We want a children's colouring set to sell as a gift, and for companies to hand out with their logo on it. It's a flat carry case with a lid, holding 24 pieces: eight wax crayons, twelve watercolours, a brush, a pencil, an eraser and a sharpener that takes ordinary pencils of 7 to 8 mm. Once it's open, the child should see and reach everything without unpacking anything, and use the paints where they lie. Drips from a wet brush mustn't get into the case itself.

It has to fit a 175 x 140 x 40 mm gift box with everything that sticks out, and weigh no more than 250 g full. The lid should stand open by itself without the set tipping over. Shut, it gets carried upside down in a school bag, so it must stay shut and everything must stay in its place. A child's finger has to work the catch, so 20 N at the most. Leave at least 100 x 80 mm clear on top for the logo. It's a toy under EN 71, sold as not for under-threes.

We'll make about 100,000 a year and it has to be cheap, though it should still feel like a present. We're a wooden-goods maker with a small assembly crew, so nothing can need fitting or adjusting by hand. The contents may change from one season to the next, so I won't pay for large, expensive tools.

---

**Twenty-four pieces in one small box**

The gift box and the 24 pieces pull against each other. Stock crayons are 8 mm thick and 89 mm long, 8.2 mm over the paper. Eight of them at 10.6 mm pitch, with the pencil, eraser and sharpener beside them, fill a tray of about 137 x 98 mm. Twelve 21 mm paint cakes and an 89 mm brush fill another of 134 x 94 mm. Side by side in one layer, the trays alone are about 192 mm deep, against 140 mm allowed. Stacked in a deep box they fit, but the child must lift one out to reach the other.

So the case opens like a book, with a tray in each half. Tools go in the lid and paints in the base, where they lie level for a wet brush. The case is 158 x 120 mm, with a 15 mm base and an 18 mm lid. The lid is deeper because the sharpener, with its blade screw, stands 12.9 mm above the panel.

**The wooden frame**

We are woodworkers, and pine makes it feel like a present. Each half is four pine rails, 8 mm thick, round a 3 mm plywood panel. A rebate leaves a 4 mm lip outside the panel, so no ply edge shows on the sides. The panel has 0.3 mm of play all round, so it drops in without fitting.

Mitred corners would look neater, but they slide while the glue sets. I rebate the ends of the long rails instead. The side rail seats against a 4 mm lip and a shoulder, which square the corner. Rails are sawn from strip moulded with the panel rebate and 1 mm eased edges. Only the long rails need routing and drilling.

**Trays without a large tool**

Milled wooden trays would suit our trade, but blocks of 142 x 104 mm, 14 and 11.5 mm high, come to about 377 cm³. At 0.5 g/cm³, with half cut away, that is still 94 g, which takes the set to nearly 300 g. Injection moulding needs two large steel tools that a change of contents would scrap. I vacuum form the trays from black HIPS sheet, 0.5 mm for the tools and 0.45 mm for the paints. Together they weigh about 15 g, and the forming tools are cheap to change.

Forming wants drafted walls, and a drafted pocket does not hold a tool upside down. I add small beads, 2 mm thick and 5 mm long, that spring off the forming tool. Over each crayon a pair closes to 7.5 mm, 1.5 mm above the crayon's middle, so it is caught by shape. Neighbouring pairs are staggered along the ribs, so the rib between can give. The pencil, eraser and sharpener are gripped by similar beads, and the brush by three upright nibs. A notch, a trough and a dimple let a finger get at the tools in pockets; the crayons lie free at both ends.

The paint tray's rim stands 2.5 mm above its deck, and the skin has no openings. Drips that fall inside the rim stay there.

**A lid that stands by itself**

A ribbon stay would hold the lid firmly, but the crew would have to fix it at both ends. I put the stop in the hinges. Each is two identical leaves of 0.91 mm S355 strip on a 1.8 mm pin. A lug lanced from each knuckle butts against the other leaf's edge at 92.5 degrees, just past upright, so the lid's own weight keeps it there.

Does the set tip? The filled lid weighs about 125 g and hangs some 15 mm behind the base's rear edge: 1.23 N x 15 mm = 18 N·mm. The base, about 90 g, resists with 0.88 N x 59 mm = 52 N·mm. It stands, but the 34 N·mm left over means a push of only 0.25 N at the top edge, 137 mm up, tips it.

The leaves lie in recesses so the rims meet. The base recess is 0.91 mm deep and the lid's 2.91 mm, which leaves 2 mm between the leaves when shut. Two facing screw heads of 0.7 mm fit in that.

**A catch for a small finger**

Magnets would be pleasant to use, but small strong magnets are a swallowing hazard that EN 71 restricts. A loose hook can shake open in a bag. I use a snap hasp: a flap on the lid, with an eye that springs over a stud on the base.

The flap is C45 strip, 0.46 mm thick, hardened after forming. A slit parts it into two arms. The eye is 3.6 mm wide and the stud's head 3.9 mm, so each arm moves 0.15 mm and closes round a 3.5 mm neck. The snap works sideways, and the eye is 0.5 mm longer than the head, so the wood can move 0.25 mm up or down without changing the feel. I estimate 9 N at the tip to shut it and 11 to 14 N to free it. At 14 N the stud sees 14 x 14.8 / 10 = 21 N outwards, shared by two screws.

The flap's curl is 0.04 mm tight on its pin, so friction holds it up out of the way. The plates are DC01 strip; the stud and pins are C10C, riveted over. All of the clasp and hinge hardware is brass plated.

**Small plastic pieces and bought contents**

The sharpener body is moulded in polystyrene with an 8.1 mm entry and a 22 degree cone. Its blade is C45, hardened to 55 HRC and ground on one side. The brush handle and ferrule are ABS, solvent-welded. These need only small tools. Crayons, cakes, pencil, sleeved eraser, bristle tuft and screws are bought in stock sizes.

**Order of assembly**

Glue both frames round their panels, then coat the rails inside and on their rims, recesses included, with toy lacquer. Slide the hinge pins through their leaves and rivet them, screw the hinges to the base, then to the lid. The lid's screws are driven across the empty base with a 150 mm blade. Pin the flap to its plate, rivet the stud, and screw both plates to pre-drilled pilots. Glue in the trays, each with an unbroken bead of waterproof glue round its flange, then the cakes. Assemble the brush and sharpener, and press the tools into their pockets.

**Check against the brief**

- Gift box, 175 x 140 x 40 mm: met. The stud stands out 4.0 mm in front and the hinges 3.1 mm behind, so the case is 158 x 127 x 33 mm.
- Mass, 250 g: met by calculation at 200 to 220 g, depending on the pine. Wood is about 125 g, contents 56 g, trays 15 g, hardware, small plastic pieces and about 2 g of sealing glue and lacquer the rest.
- Everything in sight and reach: met. All 24 pieces lie in one layer per half.
- Drips: met by calculation, on a level table. Inside the paint tray's rim they stay there. Outside it, a drip could run through the gap round the flange to the wood. That gap is 0.5 mm, or 1 mm where the tray sits to one side, and the flange is 0.25 mm thick: 1 x 0.25 = 0.25 mm² to fill. A bead of waterproof glue of 1 mm² fills it in both halves, and lacquer keeps water out of the rails inside and on their rims, where a brush can drip too.
- Lid stands open, no tipping: met by calculation if left alone, also when pin play lets the lid lean to about 97 degrees: 1.23 N x 20 mm = 25 N·mm, against 52 N·mm. Missed in use: the margin is small, so a hand must steady the lid while a tool is pressed in or pulled out. The hinges must let it swing right back onto the table, on a pin (15 + 18) / 2 = 16.5 mm up. It then lies instead of standing, which the buyer must accept, takes twice the room, and at 1.23 N still needs a hand on it against a pull of 2.3 N or more.
- Stays shut upside down, contents in place: to be tested, and missed in some trays. I estimate 2.3 N or more to pull out each lid tool, against a weight below 0.1 N. But the grip on pencil, bare eraser, sharpener and brush is smaller than the usual 0.6 mm scatter of vacuum forming. The beads must be dressed after the first trays, but that doesn't cure scatter: all the tools need 1 mm, crayons included, so that 1 - 0.6 = 0.4 mm is left for their own scatter. Whether the tray still springs off its forming tool then, and a child can still pull the tools out, must be tried.
- Catch, 20 N: to be tested; the estimate is 14 N at most. The flap's friction hangs on that 0.04 mm, so the curl may need dressing too.
- Logo, 100 x 80 mm: met. The panel gives 149 x 111 mm, with no hardware on top.
- Pencils of 7 to 8 mm: met in size. The bore is 8.1 mm, with a flat roof that lets the mould's slide draw straight out. Level with the floor of the shavings slot, that roof would leave about 7.8 mm, so it sits 0.3 mm higher at the entry: 7.8 + 0.3 = 8.1 mm. The cut is to be tested.
- EN 71: to be tested. The warning that the set isn't for under-threes isn't in the model yet, and must be added to the case or its box.
- No hand fitting: missed in the trays until their grips outdo the forming scatter, which dressing the first tools doesn't cure. Not shown for the catch: its eye allows 0.25 mm up or down, and the scatter of rims, recesses, pilots and hinges must be added up against that.
- Small tools: met in size. The trays need only forming and trimming tools, and the moulds and stamping dies are for small pieces. Their cost is not worked out.
- Cheap: not costed. The cost of a set and of its tools must be worked out before release.
- 100,000 a year with a small crew: not shown. At 13 screws a set, that is 1.3 million screws, so the assembly time per set must be worked out too.

The weakest spot is the hinge stop. With the base held down, I estimate that the leaves begin to yield from about 6 N at the lid's edge. I counted on 5 N at most to avoid a stay, but a child who can press the catch with 20 N can exceed that. A lid resting on the table spares the leaves. The pencil channel, 6.75 mm deep and 7.8 mm wide, is also deep for forming, and its corners will come out thin: the 0.65 mm radius along its floor must grow.

**Lid tips, tools drop**

The model that follows has neither hinges that let the lid swing right back nor grips of 1 mm. Both hold up its release.

design.py (build123d, millimetres) builds the pieces and their assembly, and ends with product, the parts list, where each made piece names the folder of its shop programs. Its other words: bodies: what moves as one, the first standing still; joins: how the copies of a body hold; joints: a tree, each at 0 in the pose drawn; after: joints that move first; holds_by: the pair that keeps a setting, or hand, or load; stops: copies that meet at the end of a range; order: each copy with the way it comes from, and how far; show: about six seconds of the product at work; yearly: how many are made in a year; spec: the ratings, loads, sizes and flows of such a product.

FILE: design.py
"""Colouring set of 24 pieces in a hinged pine case."""
from math import asin, atan, cos, degrees, pi, radians, sin, tan

from build123d import *


# Case
LENGTH, WIDTH = 158, 120
BASE_H, LID_H = 15, 18
RAIL_T = 8
LAP = 4  # what a rebate leaves of a rail
EDGE_R = 1
PANEL_T, PANEL_PLAY = 3, 0.6
SIDE_L = WIDTH - 2 * LAP
LID_OPEN = 92.5  # past upright, so that the lid's weight keeps it on the hinges' stops

# Screws: diameter, length, head diameter, head height
HINGE_SCREW = (1.7, 8, 3.5, 0.7)  # thin heads, which face each other when the lid is shut
CLASP_SCREW = (2, 5, 3.8, 1.66)
BLADE_SCREW = (1.7, 5, 3.2, 1.41)
HINGE_PILOT, HINGE_PILOT_DEPTH = 1.1, 8
CLASP_PILOT, CLASP_PILOT_DEPTH = 1.3, 5

# Hinges
LEAF_T, BEND_R, CURL, RELIEF = 0.91, 1, 295, 0.8
PIN_PLAY, END_PLAY = 0.2, 0.2
HINGE_X, HINGE_L, LEAF_W, LEAF_R = 41.5, 24, 8.6, 0.8
HINGE_PIN = (1.8, HINGE_L + END_PLAY, 3, 0.7)  # diameter, grip, head diameter, head height
KNUCKLE_IN = (HINGE_PIN[0] + PIN_PLAY) / 2
KNUCKLE_OUT = KNUCKLE_IN + LEAF_T
KNUCKLE_L = (HINGE_L - 3 * END_PLAY) / 4
KNUCKLE_XS = (-1.5 * (KNUCKLE_L + END_PLAY), 0.5 * (KNUCKLE_L + END_PLAY))
LEAF_EDGE = 1.8  # from the axis, where the other leaf's knuckle passes
LUG_W, LUG_ANGLE = 2.6, 180 - LID_OPEN  # a stop lug is lanced from the back of each knuckle
NEUTRAL = 0.43  # place of the neutral fibre in a bend
AXIS_BACK, AXIS_UP = 1.1, 1  # from the base's rear rim edge
RECESS_L = 27
LUG_ROOM, LUG_ROOM_L, CUTTER_D = 1, 19, 15.875  # step at the back of each recess, where the lugs pass
BASE_RECESS, LID_RECESS = KNUCKLE_OUT - AXIS_UP, KNUCKLE_OUT + AXIS_UP
LEAF_HOLE_D, LEAF_HOLE_X, HINGE_SCREW_Y = 1.9, 8, 4.5
LEAF_HOLES = [(x, -AXIS_BACK - HINGE_SCREW_Y) for x in (-LEAF_HOLE_X, LEAF_HOLE_X)]
HINGE_SCREW_XS = sorted(side * HINGE_X + x for side in (-1, 1) for x, _ in LEAF_HOLES)

# Clasp
STRIP_T, FLAP_T = 0.76, 0.46
CLASP_Z = 5  # from the rims to the stud and to the flap's pivot
PLATE_L, PLATE_W = 28, 8.4
PLATE_END = [(PLATE_L / 2 - 2.8, PLATE_W / 2, 2), (PLATE_L / 2 - 1.6, 1.7, 1.2), (PLATE_L / 2 + 0.3, 0, 0.7)]
CLASP_HOLE_D, CLASP_HOLE_X = 2.1, 9.5
CLASP_HOLES = [(-CLASP_HOLE_X, 0), (CLASP_HOLE_X, 0)]
BARREL_L, FLAP_ROOT, NOTCH_Y = 13.2, 7, 1.5
HASP_PIN = (1.6, BARREL_L, 2.2, 0.4)  # diameter, grip, head diameter, head height
BARREL_IN = (HASP_PIN[0] - 0.06) / 2  # the pin is pressed through the plate's curls
BARREL_OUT = BARREL_IN + STRIP_T
BARREL_GAP = FLAP_ROOT + END_PLAY
FLAP_IN = (HASP_PIN[0] - 0.04) / 2  # the flap's curl springs open on the pin, and turns stiffly on it
FLAP_OUT = FLAP_IN + FLAP_T
FLAP_OPEN = 135
FLAP_BACK = 180 + degrees(atan((BARREL_OUT - FLAP_OUT) / (LID_H - CLASP_Z - EDGE_R)))  # it lies on the lid's front
FLAP_L, LIP_W, LIP_L, LIP_ANGLE = 12.7, 8.4, 1.8, 30
FLAP_SIDE = [(FLAP_ROOT / 2, -1.6, 0.8), (1.75, -2.9, 1.5), (1.35, -5.8, 1), (7.2, -9.4, 3.6), (LIP_W / 2, -FLAP_L, 0)]
LIP_SIDE = [(LIP_W / 2, 0, 0), (LIP_W / 2 - 2, -LIP_L, 3.5)]
BOSS_D, BOSS_H = 4.4, 0.45
FLAP_SHUT = degrees(asin((FLAP_IN + BARREL_IN - BOSS_H) / (2 * CLASP_Z + BOSS_D / 2)))  # it leans in onto the boss
STUD_HEAD, STUD_NECK, STUD_H, STUD_CREST_H, STUD_NECK_H = 3.9, 3.5, 2.8, 1.4, 0.7
STUD_SHANK, STUD_HOLE, STUD_RIVET, STUD_RIVET_H = 1.8, 1.9, 2.6, 0.4
SNAP, EYE_PLAY = 0.3, 0.5  # the eye is so much narrower than the stud's head, and so much longer, for wood and screws to move
EYE_W, EYE_L, EYE_Y = STUD_HEAD - SNAP, STUD_HEAD + EYE_PLAY, 2 * CLASP_Z
SLIT_W, SLIT_FROM = 0.7, 1.2  # parts the flap into two arms, which spring sideways over the stud's head

# Contents
CRAYON_D, CRAYON_L = 8, 89
CRAYON_CONE_D, CRAYON_CONE_L, CRAYON_TIP_D = 7, 11.5, 2.8
WRAPPER_T, WRAPPER_L, WRAPPER_FROM = 0.1, 70, 2
WRAPPER_D = CRAYON_D + 2 * WRAPPER_T
PENCIL_AF, PENCIL_L, LEAD_D, POINT_ANGLE = 6.5, 87.5, 2, 22
ERASER_W, ERASER_L, ERASER_R = 18, 38.5, 0.8
ERASER_H = 7
SLEEVE_T, SLEEVE_L, SLEEVE_FROM = 0.2, 33.5, 4.5
CAKE_D = 21
CAKE_H = 3
HANDLE_L, HANDLE_D, HANDLE_END_D, HANDLE_BELLY = 63, 4.4, 2.4, 14
FERRULE_L, FERRULE_D, FERRULE_TIP_D = 10, 3.9, 3.4
SPIGOT_L, SOCKET_D, ROOT_L, ROOT_D, GLUE_GAP, BORE_TAPER = 5, 2, 4, 1.7, 0.04, 0.06
TUFT_L, TUFT_D, TUFT_TIP_D = 16, 3, 1.8

# Sharpener: the pencil enters at -y
SHARP_W, SHARP_L, SHARP_R, SHARP_EDGE_R, WAIST, WAIST_L = 16, 26, 1.8, 0.6, 1.3, 19
SHARP_H, SHARP_WALL, MOULD_DRAFT = 12, 1.4, 1
SHAVING = 0.25
GUIDE_D = 8.1  # the bore ahead of the cone: for standard pencils of 7 to 8 mm
EASE_UP, EASE_OUT = 0.15, 0.05  # how far the slide eases the bore's upper corners
ENTRY_RISE = 0.3  # from the slot's floor up to the bore's roof at the entry, so that an 8 mm pencil passes
BLADE_W, BLADE_L, BLADE_HOLE_D, BLADE_HOLE_X = 5.8, 22.4, 1.9, 3.8
BLADE_T, BEVEL, SEAT_PLAY = 0.46, 25, 0.1
EDGE_X, SEAT_Z = -1, SHARP_H - 1.2
SLOT_W, SLOT_END_W, SLOT_Z, SLOT_R = 5.4, 3, SEAT_Z - 0.5, 0.3  # half of the slot lies under the blade
DUST_Y, DUST_W = 5, 3
BLADE_PILOT, BLADE_PILOT_DEPTH, BLADE_BOSS_D = 1.4, 5.2, 4.2
CONE_HALF = POINT_ANGLE / 2
CONE_L = GUIDE_D / 2 / tan(radians(CONE_HALF))
CONE_APEX = (EDGE_X, SHARP_L / 2 - 1, SEAT_Z + SHAVING)

# Trays: heights from the panel
TRAY_WALL, DRAFT, BLEND = 0.25, 3, 0.9
TRAY_PLAY, POCKET_R = 1, 2
FLANGE_L, FLANGE_W = LENGTH - 2 * RAIL_T - TRAY_PLAY, WIDTH - 2 * RAIL_T - TRAY_PLAY  # glued to the panel
GRIP = 0.25  # by which each nib or bead stands into its tool's room
NIB_D, NIB_X = 2.5, 6  # upright nibs that locate eraser and brush
BEAD_D, BEAD_L = 2, 5  # beads along the walls, undercuts that spring off the forming tool
FLOOR = TRAY_WALL  # these floors lie on the panel and are glued to it
TOOL_TRAY = (137, 98.2, 14, 5.8, 3.5)  # length, width, height, corner, rim
TOOL_DECK, DECK_FROM, DECK_TO = 8, -66.5, -22.5
CRAYON_X, CRAYON_Y, CRAYON_Z, CRAYON_PITCH = -16.8, -CRAYON_L / 2, FLOOR + WRAPPER_D / 2, 10.6
CRAYON_XS = [CRAYON_X + i * CRAYON_PITCH for i in range(8)]
RIB_L, RIB_W, RIB_Z = 36, 1.9, 7.5
THROAT, THROAT_Z = WRAPPER_D - 0.7, CRAYON_Z + 1.5  # the ribs' beads close over each crayon and press it to the floor
STAGGER = 7  # neighbours' beads stand apart, so that the rib between them can give
PENCIL_X, PENCIL_Y, PENCIL_Z, CHANNEL_L, CHANNEL_W = -57.8, -43.4, 5, 88.6, 7.8
PENCIL_BEAD_Y, PENCIL_BEAD_Z = 14, PENCIL_Z + 0.6  # the beads grip its flats, or close over its corners
PENCIL_AC = PENCIL_AF / cos(pi / 6)
NOTCH_L, NOTCH_W, NOTCH_Z = 14, 13, 4  # finger notch across the pencil
POCKET_X, ERASER_Y, SHARP_Y = -37.3, 17.5, -27
ERASER_POCKET, SHARP_POCKET, TROUGH_W, TROUGH_DEPTH = (19.5, 43), (SHARP_W + 1.6, SHARP_L + 1.6), 13, 4
PAINT_TRAY = (134, 94, 11.5, 5, 3)
PAINT_DECK, WELL_D, WELL_Z = 9, 22.5, 5.7
FOOT_D = 14  # under each cake a foot is drawn down to the panel
CAKE_PITCH, CAKE_ROWS = 26.4, (31, 5, -31)
WELLS = [((i - 1.5) * CAKE_PITCH, y) for y in CAKE_ROWS for i in range(4)]
BRUSH_L = HANDLE_L + FERRULE_L + TUFT_L
BRUSH_X, BRUSH_Y, BRUSH_Z = BRUSH_L / 2 - HANDLE_L, -13, 7.9
GROOVE_L, GROOVE_W, DIMPLE_D, DIMPLE_DEPTH = BRUSH_L + 0.6, 5, 13, 4.5
BRUSH_NIBS = [(-16, 1), (10, -1), (36, 1)]  # place and side of three nibs that bow the handle a little

ON_PLANE = (Align.CENTER, Align.CENTER, Align.MIN)


def mirrored(side):
    """The corners of a side, followed by those of its mirror image across the y axis."""
    return side + [(-x, y, r) for x, y, r in reversed(side)]


def outline(corners):
    """A face from corners (x, y, radius)."""
    with BuildSketch() as face:
        with BuildLine():
            Polyline(*[c[:2] for c in corners], close=True)
        make_face()
        for x, y, r in corners:
            if r:
                fillet(face.vertices().sort_by_distance((x, y, 0))[0], r)
    return face.sketch


def arc_radius(chord, rise):
    return rise / 2 + chord**2 / (8 * rise)


def turned(corners):
    """A solid of revolution about z from corners (radius, z, rounding)."""
    with BuildPart() as solid:
        with BuildSketch(Plane.XZ):
            add(outline(corners))
        revolve(axis=Axis.Z)
    return solid.part


# Wooden case. A rail lies along x, with its outer face at y = 0 and its rim on top.

def rail(length, height, long):
    with BuildPart() as wood:
        Box(length, RAIL_T, height, align=(Align.CENTER, Align.MIN, Align.MIN))
        outer = wood.faces().sort_by(Axis.Y)[0].edges()
        fillet(outer if long else outer.filter_by(Axis.X), EDGE_R)
        with Locations((0, LAP, 0)):  # rebate for the panel
            Box(length, RAIL_T, PANEL_T, align=(Align.CENTER, Align.MIN, Align.MIN), mode=Mode.SUBTRACT)
        if long:
            with Locations((-length / 2, LAP, 0), (length / 2, LAP, 0)):
                Box(2 * RAIL_T, RAIL_T, height, align=(Align.CENTER, Align.MIN, Align.MIN), mode=Mode.SUBTRACT)
    return wood.part


def front_rail(height):
    with BuildPart() as wood:
        add(rail(LENGTH, height, True))
        with Locations(Plane.XZ), Locations(*[(x, height - CLASP_Z) for x, _ in CLASP_HOLES]):
            Hole(CLASP_PILOT / 2, CLASP_PILOT_DEPTH)
    return wood.part


def rear_rail(height, recess):
    with BuildPart() as wood:
        add(rail(LENGTH, height, True))
        with Locations(*[(x, RAIL_T / 2, height - recess) for x in (-HINGE_X, HINGE_X)]):
            Box(RECESS_L, RAIL_T, recess, align=ON_PLANE, mode=Mode.SUBTRACT)
        with BuildSketch(Plane.XY.offset(height)), Locations(*[(x, LUG_ROOM - CUTTER_D / 2) for x in (-HINGE_X, HINGE_X)]):
            SlotCenterToCenter(LUG_ROOM_L, CUTTER_D)
        extrude(amount=-recess - LUG_ROOM, mode=Mode.SUBTRACT)
        with Locations(*[(x, HINGE_SCREW_Y, height - recess) for x in HINGE_SCREW_XS]):
            Hole(HINGE_PILOT / 2, HINGE_PILOT_DEPTH)
    return wood.part


def make_base_front_rail():
    return front_rail(BASE_H)


def make_lid_front_rail():
    return front_rail(LID_H)


def make_base_rear_rail():
    return rear_rail(BASE_H, BASE_RECESS)


def make_lid_rear_rail():
    return rear_rail(LID_H, LID_RECESS)


def make_base_side_rail():
    return rail(SIDE_L, BASE_H, False)


def make_lid_side_rail():
    return rail(SIDE_L, LID_H, False)


def make_panel():
    with BuildPart() as panel:
        Box(LENGTH - 2 * LAP - PANEL_PLAY, SIDE_L - PANEL_PLAY, PANEL_T, align=ON_PLANE)
    return panel.part


# Hardware. Hinge leaf, hasp plate and flap have their pin's axis on x.

def curl(x, width, inner, thickness, angle=CURL):
    """A knuckle that rises from strip lying under the axis on the -y side."""
    with BuildPart() as knuckle:
        with BuildSketch(Plane.XZ), Locations((x, -inner - thickness / 2)):
            Rectangle(width, thickness)
        revolve(axis=Axis.X, revolution_arc=angle)
    return knuckle.part


def make_hinge_leaf():
    """Two of these, one turned over, make a hinge. When the lid is open, the lugs of each butt against the edge of the other."""
    window = degrees(LEAF_EDGE / (KNUCKLE_IN + NEUTRAL * LEAF_T))
    with BuildPart() as leaf:
        with BuildSketch(Plane.XY.offset(-KNUCKLE_OUT)):
            add(outline(mirrored([(HINGE_L / 2, -LEAF_W, LEAF_R), (HINGE_L / 2, -LEAF_EDGE, 0)])))
            with Locations(*[(x, 0) for x in KNUCKLE_XS]):
                Rectangle(KNUCKLE_L, LEAF_EDGE, align=(Align.CENTER, Align.MAX))
            with Locations(*LEAF_HOLES):
                Circle(LEAF_HOLE_D / 2, mode=Mode.SUBTRACT)
        extrude(amount=LEAF_T)
        for x in KNUCKLE_XS:
            add(curl(x, KNUCKLE_L, KNUCKLE_IN, LEAF_T))
            with Locations(Rot(LUG_ANGLE, 0, 0)):
                add(curl(x, LUG_W, KNUCKLE_IN, LEAF_T, window), mode=Mode.SUBTRACT)
                with Locations((x, 0, -KNUCKLE_OUT)):
                    Box(LUG_W, LEAF_EDGE, LEAF_T, align=(Align.CENTER, Align.MIN, Align.MIN))
    return leaf.part


def pin(d, grip, head_d, head_h):
    """Along z, with a head at each end once it is riveted."""
    half = [(d / 2, grip / 2, 0), (head_d / 2, grip / 2, 0), (head_d / 2, grip / 2 + head_h, head_h / 2), (0, grip / 2 + head_h, 0)]
    return turned(half + [(r, -z, f) for r, z, f in reversed(half)])


def make_hinge_pin():
    return pin(*HINGE_PIN)


def make_hasp_pin():
    return pin(*HASP_PIN)


def plate_corners():
    """The outline that both clasp plates share, from the top right clockwise."""
    return mirrored(PLATE_END + [(x, -y, r) for x, y, r in PLATE_END[-2::-1]])


def make_hasp_plate():
    tab = (BARREL_L - BARREL_GAP) / 2
    tab_xs = (-(BARREL_L - tab) / 2, (BARREL_L - tab) / 2)
    with BuildPart() as plate:
        with BuildSketch(Plane.XY.offset(-BARREL_OUT)):
            add(outline(plate_corners()))
            with Locations((0, -NOTCH_Y)):
                Rectangle(BARREL_L + 2 * RELIEF, PLATE_W, align=(Align.CENTER, Align.MIN), mode=Mode.SUBTRACT)
            with Locations(*[(x, 0) for x in tab_xs]):
                Rectangle(tab, NOTCH_Y, align=(Align.CENTER, Align.MAX))
            with Locations(*CLASP_HOLES):
                Circle(CLASP_HOLE_D / 2, mode=Mode.SUBTRACT)
        extrude(amount=STRIP_T)
        add([curl(x, tab, BARREL_IN, STRIP_T) for x in tab_xs])
    return plate.part


def make_hasp_flap():
    lip_axis = Axis((0, -FLAP_L, -FLAP_OUT - BEND_R), (1, 0, 0))
    with BuildPart() as flap:
        with BuildSketch(Plane.XY.offset(-FLAP_OUT)):
            add(outline(mirrored([(FLAP_ROOT / 2, 0, 0)] + FLAP_SIDE)))
            with Locations((0, -EYE_Y)):
                SlotOverall(EYE_L, EYE_W, rotation=90, mode=Mode.SUBTRACT)
        extrude(amount=FLAP_T, dir=(0, 0, 1))
        revolve(flap.faces().sort_by(Axis.Y)[0], lip_axis, LIP_ANGLE)
        with BuildSketch(Pos(lip_axis.position) * Rot(LIP_ANGLE, 0, 0) * Pos(0, 0, BEND_R)):  # lip for a fingernail
            add(outline(mirrored(LIP_SIDE)))
        extrude(amount=FLAP_T, dir=(0, -sin(radians(LIP_ANGLE)), cos(radians(LIP_ANGLE))))
        with BuildSketch(), Locations((0, -SLIT_FROM - FLAP_L)):
            SlotOverall(2 * FLAP_L, SLIT_W, rotation=90)
        extrude(amount=-FLAP_L, mode=Mode.SUBTRACT)
        add(curl(0, FLAP_ROOT, FLAP_IN, FLAP_T))
    return flap.part


def make_catch_plate():
    with BuildPart() as plate:
        with BuildSketch():
            add(outline(plate_corners()))
            with Locations(*CLASP_HOLES):
                Circle(CLASP_HOLE_D / 2, mode=Mode.SUBTRACT)
        extrude(amount=STRIP_T, dir=(0, 0, 1))
        for z, mode in ((STRIP_T, Mode.ADD), (0, Mode.SUBTRACT)):  # the embossed boss stops the flap and hides the rivet
            with Locations((0, 0, z)):
                Cone(BOSS_D / 2 + BOSS_H, BOSS_D / 2, BOSS_H, align=ON_PLANE, mode=mode)
        Hole(STUD_HOLE / 2)
    return plate.part


def stud_head():
    """From the shoulder, over the neck and the round head that leads the eye in, to the axis."""
    return [(STUD_SHANK / 2, 0, 0), (STUD_NECK / 2, 0, 0), (STUD_NECK / 2, STUD_NECK_H, 0),
            (STUD_HEAD / 2, STUD_CREST_H, 0), (STUD_HEAD / 2 - 0.3, STUD_H, 0.8), (0, STUD_H, 0)]


def make_stud():
    foot = -STRIP_T - STUD_RIVET_H
    rivet = [(0, foot, 0), (STUD_RIVET / 2, foot, 0.3), (STUD_RIVET / 2, -STRIP_T, 0), (STUD_SHANK / 2, -STRIP_T, 0)]
    return turned(rivet + stud_head())


def screw(d, length, head_d, head_h):
    with BuildPart() as steel:
        add(turned([(0, -length, 0), (d / 2, d - length, 0), (d / 2, 0, 0), (head_d / 2, 0, 0),
                    (head_d / 2, head_h, 0.85 * head_h), (0, head_h, 0)]))
        with BuildSketch(Plane.XY.offset(head_h)):
            Rectangle(head_d / 2, d / 4)
            Rectangle(d / 4, head_d / 2)
        extrude(amount=-0.7 * head_h, mode=Mode.SUBTRACT)
    return steel.part


def make_hinge_screw():
    return screw(*HINGE_SCREW)


def make_clasp_screw():
    return screw(*CLASP_SCREW)


def make_blade_screw():
    return screw(*BLADE_SCREW)


# Trays. Each is the skin between two forms: its visible face (under = 0) and the face on the tool (under = TRAY_WALL).

def plan(length, width, corner, grow, waist=0):
    """A rounded rectangle, a slot along y if it has no corner, or a circle if length and width are alike."""
    with BuildSketch() as face:
        if length == width:
            Circle(length / 2 + grow)
        elif not corner:
            SlotOverall(width + 2 * grow, length + 2 * grow, rotation=90)
        else:
            RectangleRounded(length + 2 * grow, width + 2 * grow, corner + grow)
        if waist:
            radius = arc_radius(WAIST_L, waist)
            with GridLocations(length + 2 * (radius - waist), 0, 2, 1):
                Circle(radius - grow, mode=Mode.SUBTRACT)
            fillet(face.vertices().sort_by_distance((0, 0, 0))[:4], 2 * corner + grow)
    return face.sketch


def mound(x, y, length, width, corner, top, under):
    """A drafted block with a rounded top edge, standing on z = 0; its sizes hold at the top."""
    spread = top * tan(radians(DRAFT)) - under
    with BuildPart() as block:
        with BuildSketch(), Locations((x, y)):
            add(plan(length, width, corner, spread))
        extrude(amount=top - under, taper=DRAFT)
        fillet(block.edges().group_by(Axis.Z)[-1], BLEND - under)
    return block.part


def hollow(x, y, length, width, corner, floor, mouth, under, waist=0):
    """The room of a drafted pocket with a rounded floor edge; its sizes hold at the mouth."""
    with BuildPart() as room:
        with BuildSketch(Plane((x, y, mouth), x_dir=(1, 0, 0), z_dir=(0, 0, -1))):
            add(plan(length, width, corner, under, waist))
        extrude(amount=mouth - floor + under, taper=DRAFT)
        fillet(room.edges().group_by(Axis.Z)[0], BLEND - TRAY_WALL + under)
    return room.part


def beads(x, y, z, gap, under):
    """Two beads that face each other across a gap."""
    radius, end = BEAD_D / 2 - under, BEAD_L / 2 - under
    bead = turned([(0, -end, 0), (radius, -end, radius - 0.1), (radius, end, radius - 0.1), (0, end, 0)])
    return [Pos(x + side * (gap + BEAD_D) / 2, y, z) * Rot(90, 0, 0) * Rot(0, 0, 90 - 90 * side) * bead for side in (-1, 1)]


def basin(length, width, height, corner, rim, floor, under):
    with BuildPart() as form:
        add(mound(0, 0, length, width, corner, height, under))
        add(hollow(0, 0, length - 2 * rim, width - 2 * rim, corner - rim, floor, height, under), mode=Mode.SUBTRACT)
        fillet(form.faces().sort_by(Axis.Z)[-1].inner_wires()[0].edges(), BLEND - under)
    return form.part

def mouths(form, deck):
    """The edges round the pockets in a deck."""
    return [edge for face in form.faces().filter_by(Plane.XY).filter_by_position(Axis.Z, deck - 0.01, deck + 0.01)
            for wire in face.inner_wires() for edge in wire.edges()]


def slope(rise, draft=DRAFT):
    """How much a width changes with its draft over that rise."""
    return 2 * rise * tan(radians(draft))


def pinch(size, rise):
    """From a tool's middle to the nib that grips it so far under the nib's top."""
    return (size + slope(rise) + NIB_D) / 2 - GRIP

def tool_tray_form(under):
    _, width, _, _, rim = TOOL_TRAY
    trough, middle = arc_radius(TROUGH_W, TROUGH_DEPTH), (FLOOR + TOOL_DECK) / 2
    ends = pinch(ERASER_L, middle) + GRIP
    ribs = [(x + CRAYON_PITCH / 2, RIB_W, 0) for x in CRAYON_XS[:-1]]
    ribs += [(x + side * (CRAYON_PITCH + RIB_W) / 2, 2 * RIB_W, 1.2) for x, side in ((CRAYON_XS[0], -1), (CRAYON_XS[-1], 1))]
    grips = [(x, STAGGER * (-1) ** i, THROAT_Z, THROAT) for i, x in enumerate(CRAYON_XS)]
    grips += [(PENCIL_X, y, PENCIL_BEAD_Z, PENCIL_AF - 2 * GRIP) for y in (-PENCIL_BEAD_Y, PENCIL_BEAD_Y)]
    grips += [(POCKET_X, ERASER_Y, middle, ERASER_W - GRIP)]  # with or without its sleeve
    grips += [(POCKET_X, SHARP_Y, middle, SHARP_W - 2 * WAIST - slope(middle, MOULD_DRAFT) - 2 * GRIP)]
    with BuildPart() as form:
        add(basin(*TOOL_TRAY, FLOOR, under))
        add(mound((DECK_FROM + DECK_TO) / 2, 0, DECK_TO - DECK_FROM, width - rim, 1.2, TOOL_DECK, under))
        add([hollow(PENCIL_X, 0, CHANNEL_W, CHANNEL_L, POCKET_R, PENCIL_Z - PENCIL_AC / 2, TOOL_DECK, under),
             hollow(POCKET_X, ERASER_Y, *ERASER_POCKET, POCKET_R, FLOOR, TOOL_DECK, under),
             hollow(POCKET_X, SHARP_Y, *SHARP_POCKET, POCKET_R, FLOOR, TOOL_DECK, under, WAIST)], mode=Mode.SUBTRACT)
        fillet(mouths(form.part, TOOL_DECK - under), BLEND - under)
        add(hollow(PENCIL_X, 0, NOTCH_L, NOTCH_W, NOTCH_W / 2 - 0.5, NOTCH_Z, TOOL_DECK, under), mode=Mode.SUBTRACT)
        with Locations(Location((POCKET_X, ERASER_Y, TOOL_DECK - TROUGH_DEPTH + trough), (90, 0, 0))):  # finger trough
            Cylinder(trough + under, ERASER_Y - SHARP_Y - 5, align=ON_PLANE, mode=Mode.SUBTRACT)
        add([mound(x, 0, across, RIB_L, corner, RIB_Z, under) for x, across, corner in ribs])
        add([mound(POCKET_X + x, ERASER_Y + y, NIB_D, NIB_D, 0, TOOL_DECK - 1, under) for x in (-NIB_X, NIB_X) for y in (-ends, ends)])
        for grip in grips:
            add(beads(*grip, under))
    return form.part


def paint_tray_form(under):
    floor, dimple = BRUSH_Z - HANDLE_D / 2, arc_radius(DIMPLE_D, DIMPLE_DEPTH)
    taper, top = (HANDLE_D - HANDLE_END_D) / (HANDLE_L - HANDLE_BELLY), PAINT_DECK - 0.1
    with BuildPart() as form:
        add(basin(*PAINT_TRAY, PAINT_DECK, under))
        add([hollow(x, y, WELL_D, WELL_D, 0, WELL_Z, PAINT_DECK, under) for x, y in WELLS], mode=Mode.SUBTRACT)
        add(hollow(0, BRUSH_Y, GROOVE_L, GROOVE_W, POCKET_R, floor, PAINT_DECK, under), mode=Mode.SUBTRACT)
        add([hollow(x, y, FOOT_D, FOOT_D, 0, FLOOR, WELL_Z, under) for x, y in WELLS], mode=Mode.SUBTRACT)
        fillet(mouths(form.part, PAINT_DECK - under) + mouths(form.part, WELL_Z - under), BLEND - under)
        with Locations((0, BRUSH_Y, PAINT_DECK - DIMPLE_DEPTH + dimple)):  # finger dimple
            Sphere(dimple + under, arc_size2=-5, align=None, mode=Mode.SUBTRACT)
        for x, side in BRUSH_NIBS:
            handle = HANDLE_D - taper * max(x - BRUSH_X - HANDLE_BELLY, 0)
            add(mound(x, BRUSH_Y + side * pinch(handle, top - BRUSH_Z), NIB_D, NIB_D, 0, top, under))
    return form.part


def tray(form):
    with BuildPart() as skin:
        Box(FLANGE_L, FLANGE_W, TRAY_WALL, align=ON_PLANE)
        add(form(0))
        add(form(TRAY_WALL), mode=Mode.SUBTRACT)
    return skin.part


def make_tool_tray():
    return tray(tool_tray_form)


def make_paint_tray():
    return tray(paint_tray_form)


# Sharpener

def socket(length):
    """The pencil's cone and guide bore, to so far from the apex. The cone's uppermost line runs level, just above the blade's edge."""
    radius = GUIDE_D / 2
    with BuildPart() as bore:
        with Locations(Location(CONE_APEX, (90 + CONE_HALF, 0, 0))):
            add(turned([(0, 1, 0), (radius / CONE_L, 1, 0), (radius, CONE_L, 0), (radius, length, 0), (0, length, 0)]))
        # The bore's upper corners are eased and its roof is flat, so that the slide draws straight out
        with BuildSketch(Location(CONE_APEX, (90 + CONE_HALF, 0, 0)) * Pos(0, EASE_UP, CONE_L)):
            Circle(radius + EASE_OUT)
        extrude(amount=length - CONE_L, dir=(0, -1, 0))
        split(bisect_by=Plane.XY.offset(SLOT_Z + ENTRY_RISE), keep=Keep.BOTTOM)
    return bore.part


def waisted(inset, height):
    """The body's drafted outline with its two finger hollows."""
    radius = arc_radius(WAIST_L, WAIST)
    with BuildPart() as block:
        with BuildSketch():
            RectangleRounded(SHARP_W - 2 * inset, SHARP_L - 2 * inset, SHARP_R - inset / 2)
        extrude(amount=height, taper=MOULD_DRAFT)
        with GridLocations(SHARP_W + 2 * (radius - WAIST), 0, 2, 1):
            Cone(radius + inset, radius + inset + height * tan(radians(MOULD_DRAFT)), height, align=ON_PLANE, mode=Mode.SUBTRACT)
    return block.part


def sharpener_coring():
    """The hollow underside leaves a wall round the cone and a boss for the screw"""
    with BuildPart() as room:
        add(waisted(SHARP_WALL, SLOT_Z - SHARP_WALL))
        fillet(room.edges().group_by(Axis.Z)[-1], SHARP_WALL / 3)
        for y in (-SHARP_L / 2, CONE_APEX[1]):
            half = (CONE_APEX[1] - y) * tan(radians(POINT_ANGLE)) / 2 + SHARP_WALL
            low = CONE_APEX[2] + SHARP_WALL - 2 * half
            with BuildSketch(Plane.XZ.offset(-y)):
                add(outline([(-SHARP_W, low, 0), (EDGE_X + half, low, half), (EDGE_X + half + 0.3, SHARP_H, 0), (-SHARP_W, SHARP_H, 0)]))
        loft(ruled=True, mode=Mode.SUBTRACT)
        with BuildSketch(Plane((EDGE_X + BLADE_HOLE_X, 0, SEAT_Z), x_dir=(1, 0, 0), z_dir=(0, 0, -1))), Locations((SHARP_W / 4, 0)):
            SlotCenterToCenter(SHARP_W / 2, BLADE_BOSS_D)
        extrude(amount=BLADE_PILOT_DEPTH + 1, taper=MOULD_DRAFT, mode=Mode.SUBTRACT)
    return room.part


def make_sharpener_body():
    start = -BLADE_L / 2 - 2 * SEAT_PLAY
    with BuildPart() as body:
        add(waisted(0, SHARP_H))
        fillet(body.edges().group_by(Axis.Z)[-1], SHARP_EDGE_R)
        add([socket(2 * SHARP_L), sharpener_coring()], mode=Mode.SUBTRACT)
        with Locations((EDGE_X + BLADE_W / 2, 0, SEAT_Z)):  # the seat's back wall is the ledge behind the blade
            Box(BLADE_W + 2 * SEAT_PLAY, BLADE_L + 4 * SEAT_PLAY, SHARP_H, align=ON_PLANE, mode=Mode.SUBTRACT)
        with BuildSketch(Pos(EDGE_X, 0, SLOT_Z)):  # the shavings slot narrows with the cone, and runs out as the dust recess
            add(outline([(-SLOT_W / 2, start, SLOT_R), (SLOT_W / 2, start, 0), (SLOT_END_W / 2, DUST_Y, 0), (SLOT_END_W / 2, SHARP_L, 0),
                         (-DUST_W, SHARP_L, 0), (-DUST_W, DUST_Y, SLOT_R), (-SLOT_END_W / 2, DUST_Y, SLOT_R)]))
        extrude(amount=SHARP_H, dir=(0, 0, 1), mode=Mode.SUBTRACT)
        with Locations((EDGE_X + BLADE_HOLE_X, 0, SEAT_Z)):
            Hole(BLADE_PILOT / 2, BLADE_PILOT_DEPTH)
    return body.part


def make_blade():
    with BuildPart() as blade:
        with BuildSketch(Plane.XZ):
            Polygon((0, 0), (BLADE_W, 0), (BLADE_W, BLADE_T), (BLADE_T / tan(radians(BEVEL)), BLADE_T), align=None)
        extrude(amount=BLADE_L / 2, both=True)
        with Locations((BLADE_HOLE_X, 0)):
            Hole(BLADE_HOLE_D / 2)
    return blade.part


# The other contents. Long ones lie along z, with the working end on top.

def make_crayon():
    shoulder = CRAYON_L - CRAYON_CONE_L
    return turned([(0, 0, 0), (CRAYON_D / 2, 0, 0.4), (CRAYON_D / 2, shoulder, 0), (CRAYON_CONE_D / 2, shoulder, 0),
                   (CRAYON_TIP_D / 2, CRAYON_L, 0.5), (0, CRAYON_L, 0)])


def make_wrapper():
    with BuildPart() as paper:
        with BuildSketch():
            Circle(WRAPPER_D / 2)
            Circle(CRAYON_D / 2, mode=Mode.SUBTRACT)
        extrude(amount=WRAPPER_L)
    return paper.part


def pencil_point():
    spread = tan(radians(CONE_HALF))
    return turned([(0, 0, 0), (PENCIL_AF, 0, 0), (PENCIL_AF, PENCIL_L - (PENCIL_AF - 0.4) / spread, 0), (0.4, PENCIL_L, 0), (0, PENCIL_L, 0)])


def make_pencil():
    with BuildPart() as wood:
        with BuildSketch():
            RegularPolygon(PENCIL_AF / 2, 6, major_radius=False)
            Circle(LEAD_D / 2, mode=Mode.SUBTRACT)
        extrude(amount=PENCIL_L)
        add(pencil_point(), mode=Mode.INTERSECT)
    return wood.part


def make_lead():
    with BuildPart() as lead:
        Cylinder(LEAD_D / 2, PENCIL_L, align=ON_PLANE)
        add(pencil_point(), mode=Mode.INTERSECT)
    return lead.part


def make_eraser():
    with BuildPart() as rubber:
        with BuildSketch():
            RectangleRounded(ERASER_W, ERASER_H, ERASER_R)
        extrude(amount=ERASER_L)
    return rubber.part


def make_sleeve():
    with BuildPart() as card:
        with BuildSketch():
            RectangleRounded(ERASER_W + 2 * SLEEVE_T, ERASER_H + 2 * SLEEVE_T, ERASER_R + SLEEVE_T)
            RectangleRounded(ERASER_W, ERASER_H, ERASER_R, mode=Mode.SUBTRACT)
        extrude(amount=SLEEVE_L)
    return card.part


def make_cake():
    return turned([(0, 0, 0), (CAKE_D / 2, 0, 0.4), (CAKE_D / 2, CAKE_H, 0.4), (0, CAKE_H, 0)])


def make_brush_handle():
    spigot = (SOCKET_D - GLUE_GAP) / 2
    return turned([(0, -HANDLE_L, 0), (HANDLE_END_D / 2, -HANDLE_L, 0.5), (HANDLE_D / 2, -HANDLE_BELLY, 100), (HANDLE_D / 2, 0, 0.2),
                   (spigot, 0, 0), (spigot, SPIGOT_L, 0.3), (0, SPIGOT_L, 0)])


def make_ferrule():
    return turned([(SOCKET_D / 2 + BORE_TAPER, 0, 0), (FERRULE_D / 2, 0, 0), (FERRULE_TIP_D / 2, FERRULE_L, 0.2), (ROOT_D / 2, FERRULE_L, 0),
                   (ROOT_D / 2 + BORE_TAPER, SPIGOT_L + 0.5, 0), (SOCKET_D / 2, SPIGOT_L + 0.5, 0)])


def make_tuft():
    """The bristles as one body"""
    root = (ROOT_D - GLUE_GAP) / 2
    return turned([(0, -ROOT_L, 0), (root, -ROOT_L, 0), (root, 0, 0), (TUFT_D / 2, 2, 4), (TUFT_D / 2, TUFT_L / 2, 20), (TUFT_TIP_D / 2, TUFT_L, 0), (0, TUFT_L, 0)])


# Places. Each half has z = 0 on its outer face; the lid's +y is its clasp side.
HINGE_AT = (0, WIDTH / 2 + AXIS_BACK, BASE_H + AXIS_UP)
LID = Pos(HINGE_AT) * Rot(-LID_OPEN, 0, 0) * Pos(0, -HINGE_AT[1], LID_H - AXIS_UP) * Rot(180, 0, 0)
NEAR, FAR = Pos(0, -WIDTH / 2, 0), Pos(0, WIDTH / 2, 0) * Rot(0, 0, 180)
SIDES = [Rot(0, 0, a) * Pos(0, -LENGTH / 2, 0) for a in (-90, 90)]
BASE_LEAVES = [Pos(x, 0, 0) * Pos(HINGE_AT) for x in (-HINGE_X, HINGE_X)]
LID_LEAVES = [place * Rot(-LID_OPEN, 0, 0) * Rot(0, 180, 0) for place in BASE_LEAVES]
CATCH = Location((0, -WIDTH / 2, BASE_H - CLASP_Z), (90, 0, 0))
HASP = LID * Location((0, WIDTH / 2 + BARREL_OUT, LID_H - CLASP_Z), (90, 180, 0))
FLAP = HASP * Rot(180 + FLAP_OPEN, 0, 0)
TOOLS, PAINTS = LID * Pos(0, 0, PANEL_T), Pos(0, 0, PANEL_T)
LYING = Rot(-90, 0, 0)
CRAYONS = [TOOLS * Pos(x, CRAYON_Y, CRAYON_Z) * LYING for x in CRAYON_XS]
PENCIL = TOOLS * Pos(PENCIL_X, PENCIL_Y, PENCIL_Z) * LYING * Rot(0, 0, 30)
ERASER = TOOLS * Pos(POCKET_X, ERASER_Y - ERASER_L / 2, FLOOR + SLEEVE_T + ERASER_H / 2) * LYING
SHARPENER = TOOLS * Pos(POCKET_X, SHARP_Y, FLOOR)
CAKES = [PAINTS * Pos(x, y, WELL_Z) for x, y in WELLS]
BRUSH = PAINTS * Pos(BRUSH_X, BRUSH_Y, BRUSH_Z) * Rot(0, -90, 0)

if __name__ == "__main__":
    base_side, lid_side, panel, leaf = make_base_side_rail(), make_lid_side_rail(), make_panel(), make_hinge_leaf()
    hinge_pin, hinge_screw, clasp_screw = make_hinge_pin(), make_hinge_screw(), make_clasp_screw()
    crayon, wrapper, cake = make_crayon(), make_wrapper(), make_cake()
    assembly = Compound(children=[
        NEAR * make_base_front_rail(),  # Base front rail-1
        FAR * make_base_rear_rail(),  # Base rear rail-1
        *[place * base_side for place in SIDES],  # Base side rail
        LID * FAR * make_lid_front_rail(),  # Lid front rail-1
        LID * NEAR * make_lid_rear_rail(),  # Lid rear rail-1
        *[LID * place * lid_side for place in SIDES],  # Lid side rail
        *[place * panel for place in (Location(), LID)],  # Panel
        *[place * leaf for place in BASE_LEAVES + LID_LEAVES],  # Hinge leaf
        *[place * Rot(0, 90, 0) * hinge_pin for place in BASE_LEAVES],  # Hinge pin
        *[place * Pos(x, y, -KNUCKLE_IN) * hinge_screw for place in BASE_LEAVES + LID_LEAVES for x, y in LEAF_HOLES],  # Hinge screw
        CATCH * make_catch_plate(),  # Catch plate-1
        CATCH * Pos(0, 0, STRIP_T + BOSS_H) * make_stud(),  # Stud-1
        HASP * Rot(0, 0, 180) * make_hasp_plate(),  # Hasp plate-1
        FLAP * make_hasp_flap(),  # Hasp flap-1
        HASP * Rot(0, 90, 0) * make_hasp_pin(),  # Hasp pin-1
        *[place * Pos(x, y, z) * clasp_screw for place, z in ((CATCH, STRIP_T), (HASP, -BARREL_IN)) for x, y in CLASP_HOLES],  # Clasp screw
        TOOLS * make_tool_tray(),  # Tool tray-1
        PAINTS * make_paint_tray(),  # Paint tray-1
        CRAYONS[0] * crayon,  # Violet crayon-1
        CRAYONS[1] * crayon,  # Blue crayon-1
        CRAYONS[2] * crayon,  # Green crayon-1
        CRAYONS[3] * crayon,  # Brown crayon-1
        CRAYONS[4] * crayon,  # Orange crayon-1
        CRAYONS[5] * crayon,  # Yellow crayon-1
        CRAYONS[6] * crayon,  # Black crayon-1
        CRAYONS[7] * crayon,  # Red crayon-1
        *[place * Pos(0, 0, WRAPPER_FROM) * wrapper for place in CRAYONS],  # Wrapper
        PENCIL * make_pencil(),  # Pencil-1
        PENCIL * make_lead(),  # Lead-1
        ERASER * make_eraser(),  # Eraser-1
        ERASER * Pos(0, 0, SLEEVE_FROM) * make_sleeve(),  # Sleeve-1
        SHARPENER * make_sharpener_body(),  # Sharpener body-1
        SHARPENER * Pos(EDGE_X, 0, SEAT_Z) * make_blade(),  # Blade-1
        SHARPENER * Pos(EDGE_X + BLADE_HOLE_X, 0, SEAT_Z + BLADE_T) * make_blade_screw(),  # Blade screw-1
        CAKES[0] * cake,  # Black cake-1
        CAKES[1] * cake,  # Beige cake-1
        CAKES[2] * cake,  # Brown cake-1
        CAKES[3] * cake,  # Yellow cake-1
        CAKES[4] * cake,  # Blue cake-1
        CAKES[5] * cake,  # Teal cake-1
        CAKES[6] * cake,  # Light blue cake-1
        CAKES[7] * cake,  # Pink cake-1
        CAKES[8] * cake,  # Orange cake-1
        CAKES[9] * cake,  # Green cake-1
        CAKES[10] * cake,  # Lilac cake-1
        CAKES[11] * cake,  # Red cake-1
        BRUSH * make_brush_handle(),  # Brush handle-1
        BRUSH * make_ferrule(),  # Ferrule-1
        BRUSH * Pos(0, 0, FERRULE_L) * make_tuft(),  # Tuft-1
    ])

CRAYON_COLOURS = {"Violet": "#5b4678", "Blue": "#4555a8", "Green": "#2f9485", "Brown": "#86443a",
                  "Orange": "#f4651f", "Yellow": "#ecd92e", "Black": "#2c2c2c", "Red": "#dc2f55"}
CAKE_COLOURS = {"Black": "#454442", "Beige": "#d3c0ab", "Brown": "#a9796a", "Yellow": "#f2e327", "Blue": "#6f96d2", "Teal": "#58bba6",
                "Light blue": "#7cc0ee", "Pink": "#fbaad6", "Orange": "#f08d3e", "Green": "#7fc283", "Lilac": "#dd93cf", "Red": "#e34f5c"}
BOUGHT_CRAYON = f"wax crayon {CRAYON_D} x {CRAYON_L} in its paper wrapper"
CRAYON_COPIES = [f"{colour} crayon-1" for colour in CRAYON_COLOURS]
CAKE_COPIES = [f"{colour} cake-1" for colour in CAKE_COLOURS]
LID_TOOLS = {  # where each lies, and its pieces, the gripped one first
    "pencil": (PENCIL, ["Pencil-1", "Lead-1"]), "eraser": (ERASER, ["Sleeve-1", "Eraser-1"]),
    "sharpener": (SHARPENER, ["Sharpener body-1", "Blade-1", "Blade screw-1"]),
    **{f"crayon {i + 1}": (CRAYONS[i], [f"Wrapper-{i + 1}", copy]) for i, copy in enumerate(CRAYON_COPIES)},
}
PULL, SHOWN = 30, ("brush", "pencil", "sharpener", "crayon 3", "crayon 6")
PINE, PLATED, RED = ("pine", "#f1dcc8 pine"), ("steel DC01", "brass"), ("PS", "#e02420 plastic")
TOUGH_RED = ("ABS", RED[1])
LEAF_STRIP = ("structural steel S355", "brass")
SPRING_STRIP = ("steel C45", "brass")
WIRE, TRAY = ("cold-heading steel C10C", "brass"), ("HIPS", "black plastic")
OUT = list((LID * Pos(0, 0, 1)).position - LID.position)  # out of the open lid
ALONG = list((LID * Pos(0, 1, 0)).position - LID.position)  # up the open lid
UP, BACK = [0, 0, 1], [-v for v in OUT]


def copies(name, first, last):
    return [f"{name}-{i}" for i in range(first, last + 1)]


def made(name, material, finish, **more):
    return {name: {"folder": name.lower().replace(" ", "_"), "material": material, "finish": finish, **more}}


def tapping(name, sizes, finish):
    return {name: {"bought": f"TAPPING {sizes[0]}x{sizes[1]}", "material": "steel", "finish": finish}}


def pulls_out(name, half, place, way, grip):
    # A tool is levered out of its pocket at any slant, and is then free: one straight pull
    return {"name": name, "type": "slide", "on": half, "moves": name, "at": list(place.position), "axis": way,
            "range": [0, PULL], "comes_out": True, "holds_by": grip}


def put(what, way, travel=20):
    return {"put": what if isinstance(what, list) else [what], "from": way, "travel": travel}


def group(name, first, *steps):
    return {"group": name, "steps": [{"put": [first]}, *steps]}


def frame_joins(half, panel):
    longs, sides = [f"{half} front rail-1", f"{half} rear rail-1"], copies(f"{half} side rail", 1, 2)
    return [[a, b, "glue"] for a in longs for b in sides] + [[panel, r, "glue"] for r in longs + sides]


product = {
    "name": "Colouring set in a wooden case",
    "yearly": 100000,

    "pieces": {
        **made("Base front rail", *PINE), **made("Base rear rail", *PINE), **made("Base side rail", *PINE),
        **made("Lid front rail", *PINE), **made("Lid rear rail", *PINE), **made("Lid side rail", *PINE),
        **made("Panel", "plywood", PINE[1]),
        **made("Hinge leaf", *LEAF_STRIP, set=True), **made("Hinge pin", *WIRE, set=True),
        **made("Catch plate", *PLATED), **made("Stud", *WIRE, set=True),
        **made("Hasp plate", *PLATED), **made("Hasp flap", *SPRING_STRIP, flexible=True), **made("Hasp pin", *WIRE, set=True),
        # The trays' walls spring aside at their beads and nibs; the eraser and the brush's handle give too
        **made("Tool tray", *TRAY, flexible=True), **made("Paint tray", *TRAY, flexible=True),
        **made("Sharpener body", *RED), **made("Blade", "steel C45", "steel"),
        **made("Brush handle", *TOUGH_RED), **made("Ferrule", *TOUGH_RED),
        **tapping("Clasp screw", CLASP_SCREW, "brass"), **tapping("Blade screw", BLADE_SCREW, "zinc steel"),
        "Hinge screw": {"bought": "thin-head self-tapping screw {} x {}, head {} x {}".format(*HINGE_SCREW), "material": "steel", "finish": "brass",
                        "threads": [{"male": True, "d": HINGE_SCREW[0], "pitch": -0.7, "from": [0, 0, 0], "to": [0, 0, -HINGE_SCREW[1]]}]},
        "Tuft": {"bought": "tuft of nylon bristle, round 3", "material": "PA6", "finish": "black plastic", "grams": 0.1},
        "Pencil": {"bought": "HB pencil, half length", "material": "cedar", "finish": "black paint", "grams": 1.3},
        "Lead": {"bought": "HB pencil, half length", "material": "graphite", "finish": "#77777a paint", "grams": 0.5},
        "Eraser": {"bought": "eraser in its card sleeve", "material": "TPE", "finish": "#f4f4f0 plastic", "grams": 5.3},
        "Sleeve": {"bought": "eraser in its card sleeve", "material": "card", "finish": "#2b2b2b paint", "grams": 0.3},
        "Wrapper": {"bought": BOUGHT_CRAYON, "material": "paper", "finish": "#767371 paint", "grams": 0.1},
        **{f"{name} crayon": {"bought": BOUGHT_CRAYON, "material": "wax", "finish": f"{colour} plastic", "grams": 3.7}
           for name, colour in CRAYON_COLOURS.items()},
        **{f"{name} cake": {"bought": f"watercolour cake {CAKE_D} x {CAKE_H}, {name.lower()}", "material": "pressed pigment", "finish": f"{colour} paint", "grams": 1.5}
           for name, colour in CAKE_COLOURS.items()},
    },
    "bodies": {
        "base": ["Base front rail-1"],
        "lid": ["Lid front rail-1", "Lid rear rail-1", *copies("Lid side rail", 1, 2), "Panel-2", *copies("Hinge leaf", 3, 4),
                *copies("Hinge screw", 5, 8), "Hasp plate-1", "Hasp pin-1", *copies("Clasp screw", 3, 4), "Tool tray-1"],
        "flap": ["Hasp flap-1"],
        "brush": ["Brush handle-1", "Ferrule-1", "Tuft-1"],
        **{name: pieces for name, (_, pieces) in LID_TOOLS.items()},
    },
    "joins": [
        *frame_joins("Base", "Panel-1"), *frame_joins("Lid", "Panel-2"),
        # A hinge pin is captive between its two heads, and free to turn in both leaves
        ["Hinge pin-1", "Hinge leaf-1", "stake"], ["Hinge pin-2", "Hinge leaf-2", "stake"],
        ["Stud-1", "Catch plate-1", "stake"], ["Hasp pin-1", "Hasp plate-1", "stake"],
        ["Paint tray-1", "Panel-1", "glue"], ["Tool tray-1", "Panel-2", "glue"],
        *[[copy, "Paint tray-1", "glue"] for copy in CAKE_COPIES],
        ["Ferrule-1", "Brush handle-1", "glue"],  # solvent-welded over spigot and shoulder
        ["Tuft-1", "Ferrule-1", "glue"],
    ],
    "joints": [
        # The hasp holds the lid shut only; open, its own weight keeps it on the hinges' lugs
        {"name": "lid", "type": "hinge", "on": "base", "moves": "lid", "at": HINGE_AT, "axis": [1, 0, 0], "range": [0, LID_OPEN],
         "holds_by": ["Hasp flap-1", "Stud-1"]},
        # The flap's range is that of the shut case; with the lid open it swings on until it meets its plate
        {"name": "flap", "type": "hinge", "on": "lid", "moves": "flap", "at": list(HASP.position), "axis": [1, 0, 0],
         "range": [FLAP_OPEN - FLAP_BACK, FLAP_OPEN + FLAP_SHUT], "after": {"lid": LID_OPEN}, "holds_by": ["Hasp pin-1", "Hasp flap-1"]},
        pulls_out("brush", "base", BRUSH, UP, ["Paint tray-1", "Brush handle-1"]),
        *[pulls_out(name, "lid", place, OUT, ["Tool tray-1", pieces[0]]) for name, (place, pieces) in LID_TOOLS.items()],
    ],
    "stops": [
        {"joint": "lid", "at": 0, "between": ["Hinge leaf-1", "Hinge leaf-3"]},
        {"joint": "lid", "at": LID_OPEN, "between": ["Base front rail-1", "Lid front rail-1"]},
        {"joint": "flap", "at": FLAP_OPEN - FLAP_BACK, "between": ["Hasp flap-1", "Lid front rail-1"]},
        {"joint": "flap", "at": FLAP_OPEN + FLAP_SHUT, "between": ["Hasp flap-1", "Catch plate-1"]},
    ],
    "order": [
        {"put": ["Panel-1"]}, put(copies("Base side rail", 1, 2), UP), put(["Base front rail-1", "Base rear rail-1"], UP),
        group("lid", "Panel-2", put(copies("Lid side rail", 1, 2), OUT), put(["Lid front rail-1", "Lid rear rail-1"], OUT)),
        group("left hinge", "Hinge leaf-1", put("Hinge leaf-3", [0, 1, 1]), put("Hinge pin-1", [1, 0, 0], 30)),
        group("right hinge", "Hinge leaf-2", put("Hinge leaf-4", [0, 1, 1]), put("Hinge pin-2", [1, 0, 0], 30)),
        put("@left hinge", UP), put("@right hinge", UP), put(copies("Hinge screw", 1, 4), UP),
        put("@lid", BACK), put(copies("Hinge screw", 5, 8), OUT),  # driven across the empty base with a PH0 blade of 150 mm
        group("hasp", "Hasp plate-1", put("Hasp flap-1", ALONG), put("Hasp pin-1", list(HASP.x_axis.direction))),
        put("@hasp", ALONG), put(copies("Clasp screw", 3, 4), ALONG),
        group("catch", "Catch plate-1", put("Stud-1", [0, -1, 0])),
        put("@catch", [0, -1, 0]), put(copies("Clasp screw", 1, 2), [0, -1, 0]),
        put("Tool tray-1", OUT), put("Paint tray-1", UP), put(CAKE_COPIES, UP),
        group("brush", "Brush handle-1", put("Ferrule-1", [-1, 0, 0]), put("Tuft-1", [-1, 0, 0])), put("@brush", UP),
        group("sharpener", "Sharpener body-1", put("Blade-1", OUT), put("Blade screw-1", OUT)), put("@sharpener", OUT),
        put(["Eraser-1", "Sleeve-1"], OUT), put(["Pencil-1", "Lead-1"], OUT),
        *[put([copy, f"Wrapper-{i}"], OUT) for i, copy in enumerate(CRAYON_COPIES, 1)],
    ],
    "show": [
        {"move": {name: PULL for name in SHOWN}, "seconds": 1}, {"move": {name: 0 for name in SHOWN}, "seconds": 1},
        {"move": {"lid": LID_OPEN}, "seconds": 1.3}, {"move": {"flap": FLAP_OPEN + FLAP_SHUT}, "seconds": 0.8},
        {"move": {"flap": 0}, "seconds": 0.8}, {"move": {"lid": 0}, "seconds": 1.3},
    ],
    "spec": {"size": [LENGTH, None, None], "grams": 198},
}
